Subject: Parking brake for our scooter drive motors

Hello,

We build mobility scooters and need an electromagnetic parking brake for the rear of the drive motor. It must hold the scooter with the current off and let go when the controller feeds it. It also needs a hand release, so that an attendant can push a scooter with a flat battery. We expect to take 30,000 a year. This is a middle-priced product: cost counts, but not ahead of safe parking.

The brake must hold 3 N m at the motor shaft. It brakes a moving scooter only in an emergency. The supply is 24 V nominal, 21.6 to 25.2 V in practice. The brake may stay released for hours in air at 40 °C, and should draw no more than 12 W at 24 V. It sits under a cover, away from spray but in damp air.

The motor's rear face is flat and 80 mm across. It has M4 threads on a 73 mm circle, three on some motors and four on others. The shaft stands 7 mm out of it, 8 mm in diameter, with two flats 6 mm across. Apart from the hand release and the lead, please stay within the motor's 80 mm. You have 45 mm of depth, and the release may reach 70 mm from the shaft's centre. Mass: 0.65 kg at most.

Our knob fixes to the release with an M4 screw, outside the motor's edge. Moving it should take no more than 60 N, and it must stay in freewheel when let go. A 100 N knock on the knob, in line with the shaft, must not free a parked scooter. People will also push it against its end positions with 150 N.

The controller has one two-pole Mini-Fit Jr. connection for the brake and refuses to drive if that circuit is open. It must refuse whenever the scooter is in freewheel. The lead should be at least 350 mm long.

Regards,
Drive purchasing

**Design reasoning**

**What a parked scooter asks for**

The brake must hold 3 N m with no current. Friction varies, so I aim for 3.6 N m. The coil's worst case is 21.6 V with a hot winding; the worst case for heat is 25.2 V in 40 °C air. The worst load on the release is the 100 N knock along the shaft.

**Holding, and letting go on 12 W**

1. *One disc, gripped on both faces.* Four springs push an armature onto the disc, and the disc onto the flange. The rubbing ring runs from 38 to 44.5 mm, a mean radius of 20.7 mm. With 217 N and a friction coefficient of 0.4, the torque is 2 × 0.4 × 217 × 0.0207 = 3.6 N m. A single face would need 434 N, more than the coil can pull at 21.6 V. A bigger single face doesn't rescue it: the mounting screws' 7 mm heads limit the body to 66 mm. At the same height, body, armature and coil (about 380 g) would grow by a third, taking the brake to about 680 g.

2. *A 57 mm pot magnet.* The coil has 1,310 turns of 0.236 mm wire, 55 ohms: 24²/55 = 10.5 W. At 21.6 V and 100 °C the resistance rises to about 72 ohms, leaving 1,310 × 21.6/72 = 390 ampere-turns. I estimate 285 to 330 N of pull there, at least 1.3 times the springs, still to be tested. The body is low-carbon C10C and must be annealed after forging, because the pull depends on it.

3. *Spacers set the air gap.* Three 8 mm sleeves stand between flange and body. Less 3.5 mm of armature and 4.3 mm of disc, they leave 0.2 mm. The armature's notches slide on them with 0.3 mm each side, so they also carry its half of the torque.

4. *A hexagon that finds itself.* The brake goes over the hub unseen. The hub is a 16 mm hexagon and the disc's hole is 16.3 mm, both with lead-ins. A boss on the disc carries the hexagon 2 mm into the flange's bore, for more length on the short shaft. The hub's bore matches the shaft's flats, and an M3 set screw holds it.

**A release that a knock can't work**

5. *The lever swings flat.* A lever that tips is simpler, but the knock would work it. With its fulcrum at the body's rim, 28.5 mm from the axis, 100 N at 60 mm becomes 100 × 88.5/28.5 = 311 N, more than the springs. So the lever turns about the shaft's axis and climbs three 5.5 mm balls. A sleeve nut clamped to it then draws the armature off the disc.

6. *Tracks with two slopes and level ends.* The first 7.5° lift the nut 0.6 mm through free play at 17°, against only the lever spring's 76 to 84 N. The next 4.5° lift the armature 0.15 mm at 7°. One even slope over the same 12° would be 13°, nearly twice as steep under full load. From 12° to 16° the tracks are level, so friction under about 310 N keeps freewheel set.

7. *End play and a long guide.* The 0.6 mm over the nut's head lets the disc wear without the nut taking spring force. The nut runs in a guide 13.5 mm long with 0.1 mm play. A knock towards the motor tips the lever on a ball by 0.1/13.5 and so lifts the nut 0.11 mm, well inside the end play. A knock the other way works against the lever spring, which pushes with 84 N at the end of the play. Only 16 N is left against the brake springs' 217 N, and the brake still holds 2 × 0.4 × 201 × 0.0207 = 3.3 N m. A 35 N spring would keep the lever in drive, but leave only about 2.5 N m in such a knock.

8. *The interlock shares the coil's two wires.* The plug has two poles, so a normally closed microswitch sits in series with the coil. A notch in the lever's rim clears its plunger in drive. From about 4° the rim holds the switch open, before the armature lifts.

**One flange for both motors**

9. *Six open slots.* The patterns of three and four share one slot. A closed 4.8 mm hole on the 73 mm circle would leave only 0.6 mm of metal at the 79 mm rim, so the slots are open. The body's screws are countersunk 0.14 mm below the motor face.

**How the pieces are made at 30,000 a year**

- Flange, S235: progressive die, friction face ground, zinc plated. Slots are wider than the sheet is thick.
- Magnet body, C10C: cold forged, annealed, machined, zinc plated. Groove and lead slot open to the pole side.
- Armature, S235: blanked, counterbored, ground on both faces, zinc plated.
- Spacers, C10C: extruded from wire, pierced, ground to length.
- Lever, 16MnCr5: blanked, tracks milled, case hardened against the balls, zinc plated.
- Sleeve nut, C10C: cold headed, with end face and thread cut in one holding.
- Disc, phenolic friction compound: hot pressed and faced parallel.
- Hub: sintered, with one outline along its axis; cross hole tapped.
- Bobbin, PA6-GF30: injection moulded with two slides.
- Grommet, EPDM: pressed, with all holes along one axis.
- Springs: coiled, stress relieved, phosphated. The lever spring's ends are ground before phosphating: freewheel leaves it 7.45 mm, and it is solid at 6.5 mm ground but at about 7.8 mm unground.

Bought: screws, washers, balls, shim, 3 mm spring pin, a microswitch rated for 120 °C, magnet wire, resin, sleeving, label, plug and contacts.

**Assembly, poles first**

1. Wind and tape the bobbin. Solder the leads and draw the joints into the grommet.
2. Lay coil and grommet in the body, pot and cure. Drive in the stop pin.
3. Add springs, armature, spacers, disc and flange. Centre the disc on a dummy hub and tighten the flange screws. Change the spacers if the gap is more than 0.02 mm off.
4. Insert lever spring and greased sleeve nut through the flange's bore, and hold the nut on a hexagon key.
5. Add balls, shim and lever, and tighten the centre screw. Change the shim until the armature stands 0.05 mm off the poles in freewheel, then lock the screw with thread locker at 3 N m.
6. Fit switch, terminal sleeves, plug and label.
7. Fix the hub to the motor's shaft and bring the brake over it.

**Check against the brief**

- 3 N m: 3.6 N m calculated; to be tested. The friction coefficient is assumed, and 3 N m needs about 0.33.
- 12 W at 24 V: met, 10.5 W.
- Release at 21.6 V, hot: to be tested. The lining may wear only about 0.1 mm before a hot brake at low voltage stays on. That rules out regular braking. How many emergency stops it allows, and how hot each makes the disc, must be worked out from the scooter's mass and speed, still to be asked of the buyer.
- Hours released at 40 °C: to be tested. I estimate 98 °C at the body.
- Damp air: to be tested. The main steel pieces are plated and the coil is potted, but the friction space is open at the side.
- Motor fit: met in size. The shaft's flats carry about 130 MPa at their edges at 3.6 N m; the hub's sintered grade and the shaft's steel, neither named yet, have to bear that.
- Within 80 mm: met by the rigid pieces, 79 mm. The wires from coil to switch bow out to about 41 mm from the axis, 1 mm too far; they must be tied closer, unless the buyer counts them with the lead.
- 45 mm depth: met, 40.3 mm over the switch screws.
- 70 mm reach: met, 65.1 mm at the arm's corners. A knob up to 20 mm across stays within it too.
- 0.65 kg: met, 0.55 kg.
- M4 knob outside the motor: met, with holes at 45.5 and 60 mm.
- 60 N at the knob: to be tested. I estimate 30 N at the outer hole, and 59 N if the grease has gone. With that hole at 55.5 mm it would then be 64 N. The inner hole would need 78 N and miss, so the knob belongs in the outer one.
- Stays in freewheel: to be tested; it rests on friction alone.
- 100 N knock: to be tested. When it pulls away from the motor, 3.3 N m is left by calculation at a friction of 0.4. To keep 3 N m through that pull the lining needs about 0.36; with less, a scooter parked on a steep slope could roll off. This stays open until the lining's maker gives its lowest friction; below 0.36 another lining is needed. Towards the motor the brake should stay on, still to be tested. In both directions the lever sees 100 × 34.5/(7.2 × 2.5²/6) = 460 MPa beside its slot. The core yields at about 600 MPa, but the notch at the slot's ends isn't in that sum. It must be added, and the lever widened there if it then yields. Even so, it won't take such knocks endlessly.
- 150 N at the end positions: to be tested. The pin takes 150 × 60/25.5 = 353 N, and its centre is only one diameter from the body's rim.
- No drive in freewheel: met as drawn, but not shown with tolerances. The plunger is pressed about 0.9 mm, switches at 0.5 mm and bottoms at 1 mm. The switch can be adjusted only by the play in its holes, about 0.18 mm each way, so its own scatter has to be added up before release.
- Connector and 350 mm lead: met, about 400 mm.
- Middle price: not costed.

design.py (build123d, millimetres) builds the pieces and their assembly, and ends with product, the parts list, where each made piece names the folder of its shop programs. Its other words: bodies: what moves as one, the first standing still; joins: how the copies of a body hold; joints: a tree, each at 0 in the pose drawn; after: joints that move first; holds_by: the pair that keeps a setting, or hand, or load; stops: copies that meet at the end of a range; followers: pushed along until they touch; springs: their two ends; cables: drawn only; order: each copy with the way it comes from, and how far; show: about six seconds of the product at work; stands: false if it is held, hung or bolted down; mounted: what a wall, door or bench holds; hosted: borne by the machine named in part_of; part_of: the larger machine; in_place: wound, tied or threaded where it sits; yearly: how many are made in a year; spec: the ratings, loads, sizes and flows of such a product; turn: leaves its place by turning.

FILE: design.py
"""Spring-applied holding brake with hand release and interlock switch, 24 V DC, 3 N m."""
from math import acos, atan2, cos, degrees, dist, hypot, radians, sin, tan

from build123d import *


# Flange
FLANGE_D, FLANGE_T = 79, 3
FLANGE_BORE = 30
MOUNT_PCD, MOUNT_W = 73, 4.8  # open slots for M4 motor screws, ISO 273 coarse
MOUNT_START = 108  # the slot that the patterns of three and of four share
MOUNT_ANGLES = sorted({(MOUNT_START + k * 360 // n) % 360 for n in (3, 4) for k in range(n)})
CORNER_R = 1.5

# Spacers and flange screws
SPACER_D, SPACER_L, SPACER_R = 5, 8, 25.5
SPACER_START, SPACER_STEP = 113, 130
SPACER_ANGLES = [SPACER_START + k * SPACER_STEP for k in (-1, 0, 1)]
SPACER_BORE = 3.2
SCREW_D, SCREW_L, SCREW_HEAD = 3, 20, 6.72  # ISO 10642 M3
SCREW_HOLE, SCREW_SINK = 3.4, 7  # the heads lie below the motor face

# Magnet body
BODY_D, BODY_H, BODY_EDGE, HOLE_EDGE = 57, 21, 0.5, 0.2
GROOVE_ID, GROOVE_OD, GROOVE_DEPTH, FLOOR_R = 25, 43, 16.5, 0.5
POCKET_D, POCKET_DEPTH = 11, 7.5  # the lever spring's seat
GUIDE_D, GUIDE_PLAY = 7.5, 0.1  # the sleeve nut turns and slides here, and keeps the lever from tipping
WELL_D, WELL_DEPTH, WELL_R = 5.2, 15, 25  # the brake springs' seats in the outer pole
WELL_ANGLES = [45 + k * 90 for k in range(4)]
RELIEF_D = 3.2  # opens the flange screws' threads to the back
RELIEF_DEPTH = 9
SPARE_D, SPARE_R = 4.5, 24.5  # two plain holes right through
SPARE_ANGLES = [SPACER_START - 90, SPACER_START + 90]
LEAD_W, LEAD_DEPTH = 8, 8  # a slot at the rear, open to the poles, so that the coil goes in with its leads on

# Grommet: it shuts the slot against the resin, grips four wires, and keeps their three solder joints apart
GROMMET_L, GROMMET_SQUEEZE, GROMMET_PITCH, GROMMET_BORE = 8.5, 0.1, 3.4, 1.5
SPLICE_D, SPLICE_L = 2.6, 5.5  # the joints' pockets, which fill with resin

# Armature
ARMATURE_T, AIR_GAP = 3.5, 0.2
NOTCH_W, NOTCH_CORNER = 5.6, 2  # the notches slide on the spacers and carry the torque
SCALLOP_D, SCALLOP_R = 11, 27  # under the body's plain holes
NUT_HOLE, NUT_SEAT_D, NUT_SEAT_DEPTH = 11.4, 15.8, 2.2  # the sleeve nut passes freely

# Friction disc and hub: two faces at a mean radius of 20.7 hold 3.6 N m at a friction of 0.4
DISC_D, DISC_T = 44.5, SPACER_L - ARMATURE_T - AIR_GAP
LINING_ID, DISC_RECESS = 38, 0.4
BOSS_D, BOSS_L, BOSS_TAPER = 25, 2, 0.4  # carries the hexagon on into the flange's bore
HEX_AF, HEX_R, HEX_PLAY = 16, 1, 0.3
DISC_LEAD_IN, HUB_LEAD_IN, HUB_LAND = 0.5, 0.7, 0.2  # the brake goes blind over the hub
HUB_L, HUB_Z = 6, 0.5
SHAFT_D, SHAFT_FLATS = 8, 6  # the motor's stub shaft, 6.5 to 8 long, with two flats that carry the torque
SET_D, SET_L = 3, 4  # ISO 4026 M3, on one of the flats

# Brake springs: 217 N together, as fitted
SPRING_OD, SPRING_WIRE, SPRING_COILS, SPRING_FREE = 4.8, 0.9, 11, 20.5
SPRING_L = WELL_DEPTH + AIR_GAP

# Lever spring: 76 N on the sleeve nut keeps the lever in drive, also while the coil carries the brake springs
# At the end of the nut's play it is 84 N, so that a 100 N pull on the knob takes only 16 N off the brake springs
# Three active turns and two end turns, with ground ends: unground it would be solid before freewheel
KEEPER_OD, KEEPER_WIRE, KEEPER_COILS, KEEPER_FREE = 10.4, 1.3, 3, 14.1

# Coil: 1310 turns of 0.236 wire under a wrap of tape, 55 ohms
# At 21.6 V it pulls about 390 N cold and 330 N at 100 C, and frees the brake up to air gaps of 0.4 cold and 0.3 hot
BOBBIN_ID, BOBBIN_OD, BOBBIN_L, BOBBIN_WALL = 25.4, 42.4, 15.7, 1.1
BORE_DRAFT, CHEEK_DRAFT, START_SLOT = 0.6, 1, 1.2  # the winding's start leaves through a slot in the cheek
GATE_FLAT = 0.5  # on the cheeks' rims, keeps the gate's vestige off the groove's wall
WINDING_OD, POTTING_BELOW = 41.2, 0.4

# Lever
LEVER_R, LEVER_T, LEVER_GAP, LEVER_EDGE = 20, 2.5, 1.5, 0.4
CAM_R, CAM_SLOPE, CAM_CORNER = 15.9, 13, 5  # the rear edge holds the switch open from 4 degrees on
VEE_Y, VEE_SLOPE, VEE_R, CREST_R = 14.3, 25, 3, 2  # its shallow notch clears the plunger in drive
ARM_W, ARM_ROOT, ARM_TIP, ROOT_R = 11.5, 33, 65, 4
ARM_HOLE, ARM_HOLES = 4.3, (45.5, 60)
PIVOT_HOLE, PIVOT_SINK = 5.3, 9
SWING, OVERRUN = 16, 4  # from drive to freewheel, and past drive
SLOT_W, PIN_R = 3.6, SPACER_R  # the stop pin stands on the flange screws' circle
PIN_D, PIN_WALL, PIN_PROUD = 3, 0.6, 5  # stop pin, ISO 8752
PIN_L = 12
PIN_ANGLE = 270 - (SWING - OVERRUN) / 2

# Pull rod: the centre screw, ISO 10642 M4, clamps the lever and a shim on the sleeve nut, whose head lifts the armature
PULL_D, PULL_HEAD = 4, 8.96
PULL_PITCH, PULL_L, NUT_THREAD = 0.7, 10, 9
NUT_D, NUT_END, NUT_HEAD, NUT_HEAD_T = GUIDE_D - GUIDE_PLAY, 0.2, 15, 1.6
COLLAR_D, COLLAR_L = 10.6, 1.4  # the lever spring's seat
STUB_ROOM, STUB_DEPTH, NUT_SOCKET, SOCKET_DEPTH = 9, 1.4, 4, 3  # a recess for the end of the motor's shaft, and a socket in its floor
SHIM_BORE, SHIM_D = 5, 10  # the bore clears the cone of the screw's head
SHIM_T = 0.5  # DIN 988, chosen in steps of 0.05 so that in freewheel the armature stands 0.05 off the poles
END_PLAY, RELEASE = 0.6, 0.15  # over the nut's head in drive, room for all wear; the armature's lift in freewheel
LIFT = END_PLAY + RELEASE

BALL_D, BALL_R, BALL_POCKET, DRILL_POINT = 5.5, 15, 5.6, 140
BALL_ANGLES = [270 - SWING / 2 + k * 120 for k in range(3)]
TRACK_D, LAND_DEPTH, PICK_UP, LAND_START, RUN_OUT = 6, 0.1, 7.5, 12, 1
RAMP = [(-SWING - RUN_OUT, LIFT), (-LAND_START, LIFT), (-PICK_UP, END_PLAY), (0, 0), (OVERRUN + RUN_OUT, 0)]  # the lever's angle and lift

# Subminiature microswitch on two ISO 7045 M2 screws; the play in its holes sets the switching point
SWITCH_X, SWITCH_Y = 1.75, 24
SWITCH_L, SWITCH_H, SWITCH_T, SWITCH_BELOW = 19.8, 10.2, 6.4, 2.9
SWITCH_PITCH, SWITCH_HOLE = 9.5, 2.35
PLUNGER_X, PLUNGER_D, PLUNGER_L = -2.5, 2, 2.8
PLUNGER_FREE, PLUNGER_TRAVEL = 8.9, 1  # it switches after 0.5
TAG_X, TAG_W, TAG_L, TAG_T, TAG_EYE = (-8, 0.8, 8), 3.2, 6.4, 0.5, 1.6  # solder tags COM, NO and NC
SHRINK_L, SHRINK_WALL = 7.5, 0.3  # sleeves over the two solder joints
M2_D, WASHER_D, WASHER_T = 2, 5, 0.3
M2_L, M2_DEPTH = 10, 5.5

# Label, plug and lead
LABEL_START, LABEL_ARC, LABEL_H, LABEL_Z, LABEL_T = 200, 160, 8, 5.2, 0.1
PLUG_PITCH, PLUG_W, PLUG_H, PLUG_L, SILO_W, SILO_L = 4.2, 9.6, 5.4, 10, 3.7, 9.6  # mates with a two-pole Mini-Fit Jr. housing
CONTACT_D, CONTACT_L = 2, 15  # crimped sockets, their length
PLUG_AT, PLUG_TURN = (-107.5, 77.5), -22
WIRE_D, SLEEVE_D = 1.6, 4.8

# Heights above the motor face
ARMATURE_Z = FLANGE_T + DISC_T
POLE_Z = FLANGE_T + SPACER_L
BACK_Z = POLE_Z + BODY_H
LEVER_Z = BACK_Z + LEVER_GAP
BALL_Z = LEVER_Z + LAND_DEPTH + LIFT - BALL_D / 2
PULL_Z = LEVER_Z + LEVER_T + (PULL_HEAD - PIVOT_SINK) / 2
NUT_Z = ARMATURE_Z + NUT_SEAT_DEPTH - END_PLAY
NUT_L = LEVER_Z - SHIM_T - NUT_Z
KEEPER_L = POLE_Z + POCKET_DEPTH - NUT_Z - COLLAR_L
GROMMET_H = LEAD_DEPTH - POTTING_BELOW
LEAD_Z = POLE_Z + LEAD_DEPTH - GROMMET_H / 2

UP = (Align.CENTER, Align.CENTER, Align.MIN)
DOWN = (Align.CENTER, Align.CENTER, Align.MAX)


def polar(r, angle):
    return r * cos(radians(angle)), r * sin(radians(angle))


BALL_DEPTH = BACK_Z - BALL_Z + BALL_D / 2 / sin(radians(DRILL_POINT / 2))
TRACK = [(*polar(BALL_R, -angle), LAND_DEPTH + LIFT - lift - TRACK_D / 2) for angle, lift in RAMP]  # the middle of the round groove
WELLS = [polar(WELL_R, a) for a in WELL_ANGLES]
SPACERS = [polar(SPACER_R, a) for a in SPACER_ANGLES]
SPARES = [polar(SPARE_R, a) for a in SPARE_ANGLES]
BALLS = [polar(BALL_R, a) for a in BALL_ANGLES]
SWITCH_SCREWS = [(SWITCH_X + k * SWITCH_PITCH / 2, SWITCH_Y) for k in (-1, 1)]
PIN = polar(PIN_R, PIN_ANGLE)
PIN_DEPTH = PIN_L - PIN_PROUD + 1
BLIND_HOLES = [(SPACERS, RELIEF_D, RELIEF_DEPTH), (BALLS, BALL_POCKET, BALL_DEPTH), ([PIN], PIN_D, PIN_DEPTH), (SWITCH_SCREWS, M2_D, M2_DEPTH)]


def drilled(d, depth):
    """A blind hole from z = 0 down to the drill's point."""
    point = d / 2 / tan(radians(DRILL_POINT / 2))
    with BuildPart() as hole:
        with BuildSketch(Plane.XZ):
            Polygon((0, 0), (0, -depth), (d / 2, point - depth), (d / 2, 0), align=None)
        revolve(axis=Axis.Z)
    return hole.part


def on_rim(sketch, d):
    """The corners where notches meet the rim."""
    return [v for v in sketch.vertices() if abs(hypot(v.X, v.Y) - d / 2) < 1e-3 and abs(v.Y) > 1e-3]


def flange_outline():
    with BuildSketch() as outline:
        Circle(FLANGE_D / 2)
        for angle in MOUNT_ANGLES:
            SlotCenterPoint(polar(FLANGE_D / 2, angle), polar(MOUNT_PCD / 2, angle), MOUNT_W, mode=Mode.SUBTRACT)
        fillet(on_rim(outline, FLANGE_D), CORNER_R)
    return outline.sketch


def make_flange():
    with BuildPart() as flange:
        extrude(flange_outline(), FLANGE_T)
        Hole(FLANGE_BORE / 2)
        with Locations(*[Location((x, y, 0), (180, 0, 0)) for x, y in SPACERS]):
            CounterSinkHole(SCREW_HOLE / 2, SCREW_SINK / 2, counter_sink_angle=90)
    return flange.part


def make_spacer():
    with BuildPart() as spacer:
        Cylinder(SPACER_D / 2, SPACER_L, align=UP)
        Hole(SPACER_BORE / 2)
    return spacer.part


def make_body():
    with BuildPart() as body:
        Cylinder(BODY_D / 2, BODY_H, align=UP)
        chamfer(body.edges().sort_by(Axis.Z)[-1], BODY_EDGE)
        with BuildSketch():
            Circle(GROOVE_OD / 2)
            Circle(GROOVE_ID / 2, mode=Mode.SUBTRACT)
        extrude(amount=GROOVE_DEPTH, mode=Mode.SUBTRACT)
        Cylinder(POCKET_D / 2, POCKET_DEPTH, align=UP, mode=Mode.SUBTRACT)
        fillet(body.edges().filter_by_position(Axis.Z, POCKET_DEPTH, GROOVE_DEPTH).filter_by(GeomType.CIRCLE), FLOOR_R)
        Hole(GUIDE_D / 2)
        for places, d, mouth in (SPARES, SPARE_D, SPARE_D), (SPACERS, SCREW_D, RELIEF_D):
            with Locations(*[(x, y, BODY_H) for x, y in places]):
                CounterSinkHole(d / 2, mouth / 2 + HOLE_EDGE, counter_sink_angle=90)
        for places, d, depth in BLIND_HOLES:
            hole = drilled(d, depth)
            with Locations(*[(x, y, BODY_H) for x, y in places]):
                add(hole, mode=Mode.SUBTRACT)
        with Locations(*[Location((x, y, 0), (180, 0, 0)) for x, y in SPACERS]):
            CounterSinkHole(SCREW_D / 2, SCREW_D / 2 + HOLE_EDGE, depth=1, counter_sink_angle=90)
        with Locations(*WELLS):
            Cylinder(WELL_D / 2, WELL_DEPTH, align=UP, mode=Mode.SUBTRACT)
        with Locations((0, BODY_D / 2)):
            Box(LEAD_W, BODY_D - GROOVE_OD + 2, LEAD_DEPTH, align=UP, mode=Mode.SUBTRACT)
    return body.part


def armature_outline():
    with BuildSketch() as outline:
        Circle(BODY_D / 2)
        for angle in SPACER_ANGLES:
            SlotCenterPoint(polar(BODY_D / 2, angle), polar(SPACER_R, angle), NOTCH_W, mode=Mode.SUBTRACT)
        with Locations(*[polar(SCALLOP_R, a) for a in SPARE_ANGLES]):
            Circle(SCALLOP_D / 2, mode=Mode.SUBTRACT)
        fillet(on_rim(outline, BODY_D), NOTCH_CORNER)
    return outline.sketch


def make_armature():
    with BuildPart() as armature:
        extrude(armature_outline(), ARMATURE_T)
        with Locations(Rotation(180, 0, 0)):
            CounterBoreHole(NUT_HOLE / 2, NUT_SEAT_D / 2, NUT_SEAT_DEPTH)
    return armature.part


def hexagon(across, corner=HEX_R):
    with BuildSketch() as outline:
        RegularPolygon(across / 2, 6, major_radius=False)
        fillet(outline.vertices(), corner)
    return outline.sketch


def make_disc(stock=0):
    bore, mouth = hexagon(HEX_AF + HEX_PLAY), hexagon(HEX_AF + HEX_PLAY + 2 * DISC_LEAD_IN, HEX_R + DISC_LEAD_IN)
    with BuildPart() as disc:
        with Locations((0, 0, DISC_T / 2)):
            Cylinder(DISC_D / 2, DISC_T + 2 * stock)
        with BuildSketch(Plane.XY.offset(-stock)):
            Circle(LINING_ID / 2 + stock)
        recess = extrude(amount=DISC_RECESS + stock, taper=45, mode=Mode.SUBTRACT)
        mirror(recess, Plane.XY.offset(DISC_T / 2), mode=Mode.SUBTRACT)
        with Locations((0, 0, -BOSS_L)):
            Cone(BOSS_D / 2 - BOSS_TAPER, BOSS_D / 2, BOSS_L + DISC_RECESS, align=UP)
        extrude(bore, DISC_T, both=True, mode=Mode.SUBTRACT)
        loft([Pos(0, 0, -BOSS_L) * mouth, Pos(0, 0, DISC_LEAD_IN - BOSS_L) * bore], mode=Mode.SUBTRACT)
    return disc.part


def hub_bore():
    with BuildSketch() as bore:
        Circle(SHAFT_D / 2)
        Rectangle(HEX_AF, SHAFT_FLATS, mode=Mode.INTERSECT)
    return bore.sketch


def hub_blank():
    outline, land = hexagon(HEX_AF), hexagon(HEX_AF - 2 * HUB_LAND)
    with BuildPart() as blank:
        extrude(Pos(0, 0, HUB_LEAD_IN) * outline, HUB_L - 2 * HUB_LEAD_IN)
        end = extrude(Pos(0, 0, HUB_L - HUB_LEAD_IN) * land, HUB_LEAD_IN, taper=45)
        mirror(end, Plane.XY.offset(HUB_L / 2))
    return blank.part


def make_hub():
    blank, bore = hub_blank(), hub_bore()
    with BuildPart() as hub:
        add(blank)
        extrude(bore, HUB_L, mode=Mode.SUBTRACT)
        with Locations(Location((0, HEX_AF / 2, HUB_L / 2), (-90, 0, 0))):
            Hole(SET_D / 2, HEX_AF / 2)
    return hub.part


def make_spring():
    with BuildPart() as spring:
        Cylinder(SPRING_OD / 2, SPRING_L, align=UP)
        Hole(SPRING_OD / 2 - SPRING_WIRE)
    return spring.part


def make_lever_spring():
    with BuildPart() as spring:
        Cylinder(KEEPER_OD / 2, KEEPER_L, align=UP)
        Hole(KEEPER_OD / 2 - KEEPER_WIRE)
    return spring.part


def spool():
    core, rim = BOBBIN_ID / 2 + BOBBIN_WALL, BOBBIN_OD / 2
    cheek = BOBBIN_WALL - (rim - core) * tan(radians(CHEEK_DRAFT))
    with BuildPart() as bobbin:
        with BuildSketch(Plane.XZ) as section:
            Polygon((BOBBIN_ID / 2 + BOBBIN_L * tan(radians(BORE_DRAFT)), 0), (rim, 0), (rim, cheek), (core, BOBBIN_WALL), (core, BOBBIN_L - BOBBIN_WALL),
                    (rim, BOBBIN_L - cheek), (rim, BOBBIN_L), (BOBBIN_ID / 2, BOBBIN_L), align=None)
            fillet([v for v in section.vertices() if abs(v.X - core) < 1e-3], BOBBIN_WALL / 2)
        revolve(axis=Axis.Z)
        split(bisect_by=Plane.XZ.offset(GATE_FLAT - rim))
    return bobbin.part


def make_bobbin():
    with BuildPart() as bobbin:
        add(spool())
        with BuildSketch(Plane.XY.offset(BOBBIN_L)):
            SlotCenterPoint((0, -BOBBIN_OD / 2), (0, -BOBBIN_ID / 2 - 1.5 * BOBBIN_WALL - START_SLOT / 2), START_SLOT)
        extrude(amount=-2 * BOBBIN_WALL, mode=Mode.SUBTRACT)
    return bobbin.part


def make_winding():
    with BuildPart() as winding:
        Cylinder(WINDING_OD / 2, BOBBIN_L, align=UP)
        Hole(BOBBIN_ID / 2 + BOBBIN_WALL)
        add(spool(), mode=Mode.SUBTRACT)
    return winding.part


def splice_pockets():
    """One for each end of the winding, and a long one where the switch's return meets the white wire."""
    with BuildSketch() as pockets:
        with Locations(*[(-GROMMET_PITCH / 2, k * GROMMET_PITCH / 2) for k in (-1, 1)]):
            Circle(SPLICE_D / 2)
        with Locations((GROMMET_PITCH / 2, 0)):
            SlotCenterToCenter(GROMMET_PITCH, SPLICE_D, rotation=90)
    return pockets.sketch


def make_potting():
    """Fills the groove round the coil, from its floor at z = 0 to just short of the poles, and the grommet's pockets."""
    mouth = COIL_PLACE.inverse() * GROMMET_PLACE
    pockets = mouth * splice_pockets()
    with BuildPart() as potting:
        with BuildSketch():
            Circle(GROOVE_OD / 2)
            Circle(GROOVE_ID / 2, mode=Mode.SUBTRACT)
        extrude(amount=GROOVE_DEPTH - POTTING_BELOW)
        chamfer(potting.edges().group_by(Axis.Z)[0], FLOOR_R)
        with Locations(mouth):
            Box(LEAD_W, GROMMET_H, 1, align=DOWN)
        extrude(pockets, SPLICE_L)
        add([make_bobbin(), make_winding()], mode=Mode.SUBTRACT)
    return potting.part


def lever_outline():
    tangent = degrees(atan2(-ARM_ROOT, ARM_W / 2) + acos(LEVER_R / hypot(ARM_ROOT, ARM_W / 2)))
    x, y = polar(LEVER_R, tangent)
    shoulder = polar(LEVER_R, 90 - CAM_SLOPE - degrees(acos(CAM_R / LEVER_R)))
    rise, fall = tan(radians(VEE_SLOPE)), tan(radians(CAM_SLOPE))
    crest_x = (CAM_R / cos(radians(CAM_SLOPE)) - VEE_Y) / (rise + fall)
    crest = (crest_x, VEE_Y + rise * crest_x)
    with BuildSketch() as outline:
        with BuildLine():
            Polyline((0, -ARM_TIP), (ARM_W / 2, -ARM_TIP), (ARM_W / 2, -ARM_ROOT), (x, y))
            RadiusArc((x, y), shoulder, -LEVER_R)
            Polyline(shoulder, crest, (0, VEE_Y))
            mirror(about=Plane.YZ)
        make_face()
        for corner, radius in ((0, VEE_Y), VEE_R), (crest, CREST_R), (shoulder, CAM_CORNER), ((ARM_W / 2, -ARM_ROOT), ROOT_R), ((ARM_W / 2, -ARM_TIP), CORNER_R):
            fillet([v for v in outline.vertices() if dist((abs(v.X), v.Y), corner) < 1e-3], radius)
    return outline.sketch


def lever_slot():
    arc = SWING + OVERRUN - degrees((SLOT_W - PIN_D) / PIN_R)
    with BuildSketch() as slot:
        with BuildLine(mode=Mode.PRIVATE):
            path = CenterArc((0, 0), PIN_R, 270 - arc / 2, arc)
        SlotArc(path, SLOT_W)
    return slot.sketch


def ball_track():
    with BuildPart() as track:
        with BuildLine() as path:
            Polyline(*TRACK)
        with BuildSketch(Plane(TRACK[0], z_dir=path.line % 0)):
            Circle(TRACK_D / 2)
        sweep(transition=Transition.RIGHT)
        for end, way in (0, -1), (1, 1):
            with Locations(Plane(path.line @ end, z_dir=way * (path.line % end))):
                Sphere(TRACK_D / 2, arc_size1=0, align=UP)
    return track.part


def make_lever():
    outline, slot, track = lever_outline(), lever_slot(), ball_track()
    with BuildPart() as lever:
        extrude(outline, LEVER_T, dir=(0, 0, 1))
        fillet(lever.edges().group_by(Axis.Z)[-1], LEVER_EDGE)
        extrude(slot, LEVER_T, dir=(0, 0, 1), mode=Mode.SUBTRACT)
        with Locations(*[(0, -r) for r in ARM_HOLES]):
            Hole(ARM_HOLE / 2)
        with Locations((0, 0, LEVER_T)):
            CounterSinkHole(PIVOT_HOLE / 2, PIVOT_SINK / 2, counter_sink_angle=90)
        with Locations(*[Rotation(0, 0, a) for a in BALL_ANGLES]):
            add(track, mode=Mode.SUBTRACT)
    return lever.part


def cross_recess(width, depth):
    with BuildPart() as recess:
        Cone(width / 8, width / 2, depth, align=DOWN)
        with BuildSketch():
            Rectangle(width, width / 5)
            Rectangle(width / 5, width)
        extrude(amount=-depth, mode=Mode.INTERSECT)
    return recess.part


def countersunk(d, length, head, drive):
    with BuildPart() as screw:
        with BuildSketch(Plane.XZ):
            Polygon((0, 0), (head / 2, 0), (d / 2, (d - head) / 2), (d / 2, 0.1 * d - length), (0.4 * d, -length), (0, -length), align=None)
        revolve(axis=Axis.Z)
        add(drive, mode=Mode.SUBTRACT)
    return screw.part

def hex_socket(across, depth):
    with BuildPart() as socket:
        with BuildSketch():
            RegularPolygon(across / 2, 6, major_radius=False)
        extrude(amount=-depth)
    return socket.part


def make_centre_screw():
    return countersunk(PULL_D, PULL_L, PULL_HEAD, hex_socket(2.5, 1.8))

def nut_profile():
    """From the floor of the recess round to the far end; the head bears at z = 0."""
    floor = STUB_DEPTH - NUT_HEAD_T
    return [(0, floor), (STUB_ROOM / 2 - NUT_END, floor), (STUB_ROOM / 2, -NUT_HEAD_T), (NUT_HEAD / 2 - NUT_END, -NUT_HEAD_T), (NUT_HEAD / 2, NUT_END - NUT_HEAD_T),
            (NUT_HEAD / 2, 0), (COLLAR_D / 2, 0), (COLLAR_D / 2, COLLAR_L), (NUT_D / 2, COLLAR_L), (NUT_D / 2, NUT_L), (0, NUT_L)]


def make_sleeve_nut():
    socket, thread = hex_socket(NUT_SOCKET, SOCKET_DEPTH), drilled(PULL_D, NUT_THREAD + 3 * PULL_PITCH)
    with BuildPart() as nut:
        with BuildSketch(Plane.XZ):
            Polygon(*nut_profile(), align=None)
        revolve(axis=Axis.Z)
        chamfer(nut.edges().sort_by(Axis.Z)[-1], NUT_END)
        with Locations((0, 0, NUT_L)):
            add(thread, mode=Mode.SUBTRACT)
        with Locations(Location((0, 0, STUB_DEPTH - NUT_HEAD_T), (180, 0, 0))):
            add(socket, mode=Mode.SUBTRACT)
    return nut.part


def make_shim():
    with BuildPart() as shim:
        Cylinder(SHIM_D / 2, SHIM_T, align=UP)
        Hole(SHIM_BORE / 2)
    return shim.part


def make_flange_screw():
    return countersunk(SCREW_D, SCREW_L, SCREW_HEAD, hex_socket(2, 1.3))


def make_set_screw():
    socket = hex_socket(1.5, 1.5)
    with BuildPart() as screw:
        Cylinder(SET_D / 2, SET_L, align=DOWN)
        chamfer(screw.edges().sort_by(Axis.Z)[0], 0.35)
        add(socket, mode=Mode.SUBTRACT)
    return screw.part


def make_switch_screw():
    recess = cross_recess(2.1, 1.2)
    with BuildPart() as screw:
        Cylinder(M2_D, 0.8 * M2_D, align=UP)
        fillet(screw.edges().sort_by(Axis.Z)[-1], 0.9)
        Cylinder(M2_D / 2, M2_L, align=DOWN)
        with Locations((0, 0, 0.8 * M2_D)):
            add(recess, mode=Mode.SUBTRACT)
    return screw.part


def make_washer():
    with BuildPart() as washer:
        Cylinder(WASHER_D / 2, WASHER_T, align=UP)
        Hole(1.1 * M2_D / 2)
    return washer.part


def make_ball():
    with BuildPart() as ball:
        Sphere(BALL_D / 2)
    return ball.part


def make_stop_pin():
    with BuildPart() as pin:
        Cylinder(PIN_D / 2, PIN_L, align=DOWN)
        chamfer(pin.edges().filter_by(GeomType.CIRCLE), PIN_WALL, PIN_WALL / 2)
        Hole(PIN_D / 2 - PIN_WALL)
        Box(PIN_D, 0.36, PIN_L, align=(Align.MAX, Align.CENTER, Align.MAX), mode=Mode.SUBTRACT)  # the slit lies in line with the load
    return pin.part


def make_switch():
    top = SWITCH_H - SWITCH_BELOW
    with BuildPart() as case:
        with Locations((0, top - SWITCH_H / 2)):
            Box(SWITCH_L, SWITCH_H, SWITCH_T, align=UP)
        chamfer(case.edges().filter_by(Axis.Z), 0.4)
        with GridLocations(SWITCH_PITCH, 0, 2, 1):
            Hole(SWITCH_HOLE / 2)
        with Locations(Location((PLUNGER_X, top - 1, SWITCH_T / 2), (90, 0, 0))):
            Cylinder(PLUNGER_D / 2 + 0.05, 2.4, mode=Mode.SUBTRACT)
        with BuildSketch(Plane.XY.offset(1.2)):  # joint of case and cover
            with Locations((0, top - SWITCH_H / 2)):
                Rectangle(SWITCH_L, SWITCH_H)
                Rectangle(SWITCH_L - 0.4, SWITCH_H - 0.4, mode=Mode.SUBTRACT)
        extrude(amount=0.15, mode=Mode.SUBTRACT)
    return case.part


def make_plunger():
    with BuildPart() as plunger:
        with Locations(Location((PLUNGER_X, PLUNGER_FREE, SWITCH_T / 2), (90, 0, 0))):
            Cylinder(PLUNGER_D / 2, PLUNGER_L, align=UP)
        fillet(plunger.edges().group_by(Axis.Y)[-1], PLUNGER_D / 5)
    return plunger.part


def make_terminals():
    with BuildPart() as tags:
        with Locations(*[(x, -SWITCH_BELOW - TAG_L / 2, SWITCH_T / 2) for x in TAG_X]):
            Box(TAG_T, TAG_L, TAG_W)
        with Locations(Location((0, 2.2 - SWITCH_BELOW - TAG_L, SWITCH_T / 2), (0, 90, 0))):
            Hole(TAG_EYE / 2)
    return tags.part


def make_shrink_sleeve():
    with BuildPart() as sleeve:
        with BuildSketch():
            Ellipse(WIRE_D / 2 + SHRINK_WALL, TAG_W / 2 + SHRINK_WALL)
            Rectangle(TAG_T - 0.05, TAG_W - 0.05, mode=Mode.SUBTRACT)  # shrunk onto the tag
        extrude(amount=SHRINK_L)
        with Locations((0, 0, TAG_L)):
            Cylinder(WIRE_D / 2, SHRINK_L, align=UP, mode=Mode.SUBTRACT)
    return sleeve.part


def make_grommet():
    pockets = splice_pockets()
    with BuildPart() as grommet:
        Box(LEAD_W + 2 * GROMMET_SQUEEZE, GROMMET_H, GROMMET_L, align=UP)
        extrude(pockets, SPLICE_L, mode=Mode.SUBTRACT)
        with GridLocations(GROMMET_PITCH, GROMMET_PITCH, 2, 2):
            Hole(GROMMET_BORE / 2)
    return grommet.part


def make_label():
    with BuildPart() as label:
        with BuildSketch(Plane.XZ):
            with Locations((BODY_D / 2, 0)):
                Rectangle(LABEL_T, LABEL_H, align=Align.MIN)
        revolve(axis=Axis.Z, revolution_arc=LABEL_ARC)
    return label.part


def make_plug():
    """The wires enter at y = 0, and the two keyed towers point to -y."""
    rear = Plane.XZ.shift_origin((0, 0, PLUG_H / 2))
    with BuildPart() as plug:
        with BuildSketch(rear):
            RectangleRounded(PLUG_W, PLUG_H, 0.5)
        extrude(amount=PLUG_L)
        with BuildSketch(rear) as towers:
            with GridLocations(PLUG_PITCH, 0, 2, 1):
                Rectangle(SILO_W, SILO_W)
            chamfer(towers.vertices().group_by(Axis.X)[-1], 0.8)
        extrude(amount=PLUG_L + SILO_L)
        with BuildSketch(Plane.XY.offset(PLUG_H / 2)):  # latch: thumb piece, root and hook
            with Locations((-PLUG_W / 2, -PLUG_L)):
                Polygon((0, 0), (0, 1.5), (-2.5, 1.5), (-2.5, 8.5), (-4.8, 8.5), (-4.8, 6), (-3.8, 5), (-3.8, -7.5), (-2.5, -7.5), (-1, -6), (-1, -5), (-2.5, -5), (-2.5, 0), align=None)
        extrude(amount=1.7, both=True)
        with BuildSketch(rear):
            with GridLocations(PLUG_PITCH, 0, 2, 1):
                Circle(CONTACT_D / 2)
        extrude(amount=PLUG_L + SILO_L, mode=Mode.SUBTRACT)
    return plug.part


def make_contact():
    with BuildPart() as contact:
        Cylinder(CONTACT_D / 2, CONTACT_L, align=UP)
        with Locations((0, 0, CONTACT_L)):
            Cylinder(CONTACT_D / 2 - 0.3, CONTACT_L / 2, align=DOWN, mode=Mode.SUBTRACT)
    return contact.part


COIL_PLACE = Location((0, 0, POLE_Z + GROOVE_DEPTH), (180, 0, 0))
GROMMET_PLACE = Location((0, GROOVE_OD / 2, LEAD_Z), (-90, 0, 0))
SWITCH_PLACE = Location((SWITCH_X, SWITCH_Y, BACK_Z + SWITCH_T), (180, 0, 0))
TAG_PLACES = [Location((SWITCH_X + x, SWITCH_Y + SWITCH_BELOW, BACK_Z + SWITCH_T / 2), (-90, 0, 0)) for x in (TAG_X[0], TAG_X[2])]
PLUG_PLACE = Location(PLUG_AT, PLUG_TURN)
CONTACT_PLACES = [PLUG_PLACE * Location((k * PLUG_PITCH / 2, CONTACT_L + 0.5 - PLUG_L - SILO_L, PLUG_H / 2), (90, 0, 0)) for k in (-1, 1)]

if __name__ == "__main__":
    spacer, flange_screw, spring, ball, contact = make_spacer(), make_flange_screw(), make_spring(), make_ball(), make_contact()
    switch_screw, washer, shrink_sleeve = make_switch_screw(), make_washer(), make_shrink_sleeve()
    assembly = Compound(children=[
        Location((0, 0, 0)) * make_flange(),  # Flange-1
        Location((0, 0, POLE_Z)) * make_body(),  # Magnet body-1
        *[Location((x, y, FLANGE_T)) * spacer for x, y in SPACERS],  # Spacer
        *[Location((x, y, (SCREW_SINK - SCREW_HEAD) / 2), (180, 0, 0)) * flange_screw for x, y in SPACERS],  # Flange screw
        Location((0, 0, FLANGE_T)) * make_disc(),  # Friction disc-1
        Location((0, 0, HUB_Z)) * make_hub(),  # Hub-1
        Location((0, SHAFT_FLATS / 2 + SET_L, HUB_Z + HUB_L / 2), (-90, 0, 0)) * make_set_screw(),  # Set screw-1
        Location((0, 0, ARMATURE_Z)) * make_armature(),  # Armature-1
        *[Location((x, y, POLE_Z - AIR_GAP)) * spring for x, y in WELLS],  # Spring
        COIL_PLACE * make_bobbin(),  # Bobbin-1
        COIL_PLACE * make_winding(),  # Winding-1
        COIL_PLACE * make_potting(),  # Potting-1
        *[Location((x, y, BALL_Z)) * ball for x, y in BALLS],  # Ball
        Location((0, 0, LEVER_Z)) * make_lever(),  # Lever-1
        Location((0, 0, PULL_Z)) * make_centre_screw(),  # Centre screw-1
        Location((0, 0, LEVER_Z - SHIM_T)) * make_shim(),  # Shim-1
        Location((0, 0, NUT_Z)) * make_sleeve_nut(),  # Sleeve nut-1
        Location((0, 0, NUT_Z + COLLAR_L)) * make_lever_spring(),  # Lever spring-1
        Location((*PIN, BACK_Z + PIN_PROUD)) * make_stop_pin(),  # Stop pin-1
        SWITCH_PLACE * make_switch(),  # Microswitch-1
        SWITCH_PLACE * make_plunger(),  # Switch plunger-1
        SWITCH_PLACE * make_terminals(),  # Switch terminals-1
        *[Location((x, y, BACK_Z + SWITCH_T)) * washer for x, y in SWITCH_SCREWS],  # Washer
        *[Location((x, y, BACK_Z + SWITCH_T + WASHER_T)) * switch_screw for x, y in SWITCH_SCREWS],  # Switch screw
        *[place * shrink_sleeve for place in TAG_PLACES],  # Terminal sleeve
        GROMMET_PLACE * make_grommet(),  # Grommet-1
        Location((0, 0, POLE_Z + LABEL_Z), LABEL_START) * make_label(),  # Label-1
        PLUG_PLACE * make_plug(),  # Plug housing-1
        *[place * contact for place in CONTACT_PLACES],  # Plug contact
    ])

# The circuit: plug, yellow wire, winding, black wire, switch COM, switch NC, black wire, splice, white wire, plug.
# Both wires of the lead start in the resin, so a pull on it never reaches the switch's tags.
LOOP = [(0, 38, 17), (0, 45, 24), (-4, 52, 29.5), (-13, 60, 29), (-40, 82, 21), (-57, 99, 14), (-75, 110, 7), (-91, 110, 3), (-98, 98, 2.5), (-98, 83, 3), (-85, 68, 7),
        (-71, 55, 13), (-58, 45, 20), (-45, 42, 27), (-33, 45, 33), (-26, 61, 33), (-23, 91, 29), (-27, 112, 24), (-40, 126, 16), (-54, 130, 8), (-66, 123, 4), (-72, 113, 4)]
SPLICE_Y = GROOVE_OD / 2 + 1
COM, NC = [[tuple((place * Pos(0, 0, z)).position) for z in (TAG_L, SHRINK_L + 1)] for place in TAG_PLACES]
CRIMPS = [[tuple((place * Pos(0, 0, z)).position) for z in (-8, 0)] for place in CONTACT_PLACES]


def cable(d, finish, points):
    """A smooth run: at each point it heads from the point before to the point after."""
    ends = [points[0], *points, points[-1]]
    return {"d": d, "finish": finish, "through": [["frame", p, tuple((Vector(b) - Vector(a)).normalized())] for a, p, b in zip(ends, points, ends[2:])]}


def out_of_body(side, level, start):
    return [(side * GROMMET_PITCH / 2, y, LEAD_Z + level * GROMMET_PITCH / 2) for y in (start, BODY_D / 2 + 1, BODY_D / 2 + 3)]


def in_sleeve(side):
    return [(x + side * WIRE_D / 2, y, z + side * WIRE_D / 2) for x, y, z in LOOP]


def copies(name, count):
    return [f"{name}-{k + 1}" for k in range(count)]


ZINC = "iridescent zinc steel"
SWITCH = "subminiature microswitch 20 x 10 x 6.4, 5 A 250 V, solder, heat-resistant type for 120 C"  # it lies on the warm magnet body
PLUG = "two-pole latching crimp receptacle, Mini-Fit Jr. 5557 type, 4.2 mm pitch, 9 A"
FROM_BELOW, FROM_ABOVE, FROM_BEHIND = [{"from": way, "travel": 35} for way in ([0, 0, -1], [0, 0, 1], [0, 1, 0])]

product = {
    "name": "Spring-applied brake with hand release, 24 V DC, 3 N m",
    "yearly": 30000,
    "part_of": "mobility scooter drive motor",
    "stands": False,
    "mounted": ["Flange-1"],
    "pieces": {
        "Flange": {"folder": "flange", "material": "mild steel S235", "finish": ZINC},
        "Magnet body": {"folder": "body", "material": "cold-heading steel C10C", "finish": ZINC},
        "Spacer": {"folder": "spacer", "material": "cold-heading steel C10C", "finish": "zinc steel"},
        "Armature": {"folder": "armature", "material": "mild steel S235", "finish": ZINC},
        "Lever": {"folder": "lever", "material": "case-hardening steel 16MnCr5", "finish": ZINC},
        "Friction disc": {"folder": "disc", "material": "bakelite", "finish": "#26221f plastic"},  # fibre-filled phenolic friction compound
        "Hub": {"folder": "hub", "material": "sintered steel", "finish": "blackened steel"},
        "Spring": {"folder": "spring", "material": "spring steel", "finish": "blackened steel"},
        "Lever spring": {"folder": "lever_spring", "material": "spring steel", "finish": "blackened steel"},
        "Sleeve nut": {"folder": "sleeve_nut", "material": "cold-heading steel C10C", "finish": "zinc steel",
                       "threads": [{"male": False, "d": PULL_D, "pitch": PULL_PITCH, "from": [0, 0, NUT_L], "to": [0, 0, NUT_L - NUT_THREAD]}]},
        "Grommet": {"folder": "grommet", "material": "rubber EPDM", "finish": "black rubber"},
        "Bobbin": {"folder": "bobbin", "material": "PA6-GF30", "finish": "black plastic"},
        # The wire is bought; the maker winds and tapes it, and solders the leads to it before it goes into the body
        "Winding": {"bought": "enamelled copper wire 0.236 class F, 1310 turns: coil 24 V 10.5 W, 55 ohms", "material": "copper", "finish": "copper", "grams": 55},
        "Potting": {"bought": "epoxy potting resin, class F", "material": "epoxy", "finish": "black plastic", "grams": 3},
        "Flange screw": {"bought": f"ISO10642 M{SCREW_D}x{SCREW_L}", "finish": "zinc steel"},  # all screws go in with thread locker
        "Set screw": {"bought": f"ISO4026 M{SET_D}x{SET_L}"},
        "Centre screw": {"bought": f"ISO10642 M{PULL_D}x{PULL_L}", "finish": "zinc steel"},  # tightened to 3 N m
        "Shim": {"bought": "shim ring 5 x 10 x 0.5, steel, DIN 988", "material": "steel strip, cold rolled", "finish": "steel", "grams": 0.23},
        "Ball": {"bought": f"BALL {BALL_D}"},  # pockets, tracks and the sleeve nut's guide get lithium grease with MoS2
        "Stop pin": {"bought": "slotted spring pin ISO 8752 3 x 12, heavy duty, 6.32 kN", "material": "spring steel", "finish": "blackened steel", "grams": 0.39},
        "Microswitch": {"bought": SWITCH, "material": "pbt", "finish": "black plastic", "grams": 1.3},
        "Switch plunger": {"bought": SWITCH, "material": "pbt", "finish": "white plastic", "grams": 0.02},
        "Switch terminals": {"bought": SWITCH, "material": "brass", "finish": "silver-plated", "grams": 0.28},
        "Switch screw": {"bought": f"ISO7045 M{M2_D}x{M2_L}", "finish": "zinc steel"},
        "Washer": {"bought": f"ISO7089 M{M2_D}", "finish": "zinc steel"},
        "Terminal sleeve": {"bought": "heat-shrink sleeving 3.2 mm, cut to 7.5", "material": "polyolefin", "finish": "black rubber", "grams": 0.04},
        "Label": {"bought": "blank self-adhesive polyester label 80 x 8", "material": "PET", "finish": "white plastic", "grams": 0.1},
        "Plug housing": {"bought": PLUG, "material": "PA6", "finish": "white plastic", "grams": 1},
        "Plug contact": {"bought": PLUG, "material": "brass", "finish": "brass", "grams": 0.2},
    },
    "bodies": {
        "frame": ["Flange-1", "Magnet body-1"],
        "armature": ["Armature-1"],
        "lever": ["Lever-1", "Centre screw-1", "Shim-1", "Sleeve nut-1"],
        "plunger": ["Switch plunger-1"],
        "rotor": ["Hub-1", "Set screw-1", "Friction disc-1"],  # the disc also floats along the hub's hexagon
    },
    "joins": [
        ["Stop pin-1", "Magnet body-1", "press"],
        ["Winding-1", "Bobbin-1", "linked"],
        ["Potting-1", "Magnet body-1", "glue"],
        ["Potting-1", "Bobbin-1", "glue"],
        ["Grommet-1", "Potting-1", "glue"],  # squeezed between the slot's flanks, and cast in
        *[[sleeve, "Switch terminals-1", "press"] for sleeve in copies("Terminal sleeve", 2)],  # shrunk on by heat
        ["Label-1", "Magnet body-1", "glue"],
    ],
    "joints": [
        {"name": "lever", "type": "turn-slide", "on": "frame", "moves": "lever", "at": [0, 0, BACK_Z], "axis": [0, 0, 1],
         "range": {"turn": [-SWING, OVERRUN], "slide": [0, LIFT]}, "holds_by": ["Ball-1", "Lever-1"]},
        {"name": "armature", "type": "slide", "on": "frame", "moves": "armature", "at": [0, 0, ARMATURE_Z], "axis": [0, 0, 1], "range": [0, AIR_GAP]},
        {"name": "plunger", "type": "slide", "on": "frame", "moves": "plunger", "axis": [0, 1, 0], "range": [0, PLUNGER_TRAVEL],
         "at": [SWITCH_X + PLUNGER_X, SWITCH_Y - PLUNGER_FREE, BACK_Z + SWITCH_T / 2]},
        # The hub runs on the motor's shaft; it is free in freewheel, and in drive too while the coil is fed
        {"name": "shaft", "type": "hinge", "on": "frame", "moves": "rotor", "at": [0, 0, FLANGE_T + DISC_T / 2], "axis": [0, 0, 1], "hosted": True, "after": {"lever.turn": -SWING}},
    ],
    "stops": [
        {"joint": "lever.turn", "at": -SWING, "between": ["Lever-1", "Stop pin-1"]},
        {"joint": "lever.turn", "at": OVERRUN, "between": ["Lever-1", "Stop pin-1"]},
        {"joint": "armature", "at": 0, "between": ["Armature-1", "Friction disc-1"]},
        {"joint": "armature", "at": AIR_GAP, "between": ["Armature-1", "Magnet body-1"]},
    ],
    "followers": [
        {"joint": "lever.slide", "between": ["Lever-1", *copies("Ball", 3)], "toward": -1},
        {"joint": "armature", "between": ["Armature-1", "Sleeve nut-1"], "toward": -1},  # the coil lifts it as well, off the nut and onto the poles
        {"joint": "plunger", "between": ["Switch plunger-1", "Lever-1"], "toward": -1},
    ],
    "springs": [
        *[{"copy": spring, "from": ["armature", [x, y, POLE_Z - AIR_GAP]], "to": ["frame", [x, y, POLE_Z + WELL_DEPTH]]} for spring, (x, y) in zip(copies("Spring", 4), WELLS)],
        {"copy": "Lever spring-1", "from": ["lever", [0, 0, NUT_Z + COLLAR_L]], "to": ["frame", [0, 0, POLE_Z + POCKET_DEPTH]]},
    ],
    "cables": [
        cable(SLEEVE_D, "black rubber", LOOP),
        cable(WIRE_D, "#e0b030 plastic", [*out_of_body(-1, -1, WINDING_OD / 2), *in_sleeve(-1), (-83, 95, 6), (-93, 87, 8), (-100, 89, 6), *CRIMPS[0]]),
        cable(WIRE_D, "black plastic", [*out_of_body(-1, 1, WINDING_OD / 2), (-4, 35, 21), (-6, 39, 31), *COM[::-1]]),
        cable(WIRE_D, "black plastic", [*NC, (9, 39, 31), (5, 35, 21), *out_of_body(1, 1, SPLICE_Y)[::-1]]),
        cable(WIRE_D, "white plastic", [*out_of_body(1, -1, SPLICE_Y), *in_sleeve(1), (-82, 92, 5), (-93, 87, 7), (-99, 89, 8), *CRIMPS[1]]),
    ],
    "order": [
        {"put": ["Magnet body-1"]},
        {"group": "coil", "steps": [{"put": ["Bobbin-1"]}, {"put": ["Winding-1"], "in_place": "wound"}]},
        {"put": ["@coil"], **FROM_BELOW},
        {"put": ["Grommet-1"], **FROM_BELOW},  # it hangs on the coil's four wires, and follows it in
        {"put": ["Potting-1"], "in_place": "poured"},
        {"put": ["Stop pin-1"], **FROM_ABOVE},
        {"put": copies("Spring", 4), **FROM_BELOW},
        {"put": ["Armature-1"], **FROM_BELOW},
        {"put": copies("Spacer", 3), **FROM_BELOW},  # a matched set, changed if the air gap is more than 0.02 off
        {"put": ["Friction disc-1"], **FROM_BELOW},  # centred on a dummy hub until the screws are tight
        {"put": ["Flange-1"], **FROM_BELOW},
        {"put": copies("Flange screw", 3), **FROM_BELOW},
        {"put": ["Lever spring-1"], **FROM_BELOW},
        {"put": ["Sleeve nut-1"], **FROM_BELOW},  # it rests on a hexagon key, which also holds it while the centre screw is tightened
        {"put": copies("Ball", 3), **FROM_ABOVE},
        {"put": ["Shim-1"], **FROM_ABOVE},
        {"put": ["Lever-1"], **FROM_ABOVE},
        {"put": ["Centre screw-1"], **FROM_ABOVE},
        {"put": ["Microswitch-1", "Switch plunger-1", "Switch terminals-1"], **FROM_ABOVE},
        {"put": copies("Washer", 2), **FROM_ABOVE},
        {"put": copies("Switch screw", 2), **FROM_ABOVE},
        {"put": copies("Terminal sleeve", 2), **FROM_BEHIND},
        {"put": ["Plug housing-1", *copies("Plug contact", 2)], **FROM_ABOVE},  # the contacts are crimped to the wires, then latched in from behind
        {"put": ["Label-1"], "from": [*polar(1, LABEL_START + LABEL_ARC / 2), 0], "travel": 60},
        {"group": "hub", "steps": [{"put": ["Hub-1"]}, {"put": ["Set screw-1"], **FROM_BEHIND}]},
        {"put": ["@hub"], **FROM_BELOW},  # the hub is first screwed fast on the flats of the motor's shaft, and the brake goes over it
    ],
    "show": [
        {"move": {"lever.turn": -SWING}, "seconds": 1.5},
        {"move": {"shaft": 720}, "seconds": 3, "steady": True},
        {"move": {"lever.turn": 0}, "seconds": 1.5},
    ],
    "spec": {
        "volts": 24, "watts": 10.5, "grams": 550,
        "work": [{"drive": "lever.turn", "by": "hand", "out": "armature", "travel": RELEASE}],
        "mates": [["Flange-1", f"PCD {MOUNT_PCD}"]],
        "loads": [{"joint": "shaft", "newton_metres": 3}, {"joint": "lever.turn", "newtons": 150},
                  *[{"on": "Lever-1", "newtons": 100, "way": [0, 0, way], "at": [0, -ARM_HOLES[-1], LEVER_Z + LEVER_T]} for way in (-1, 1)]],
    },
}
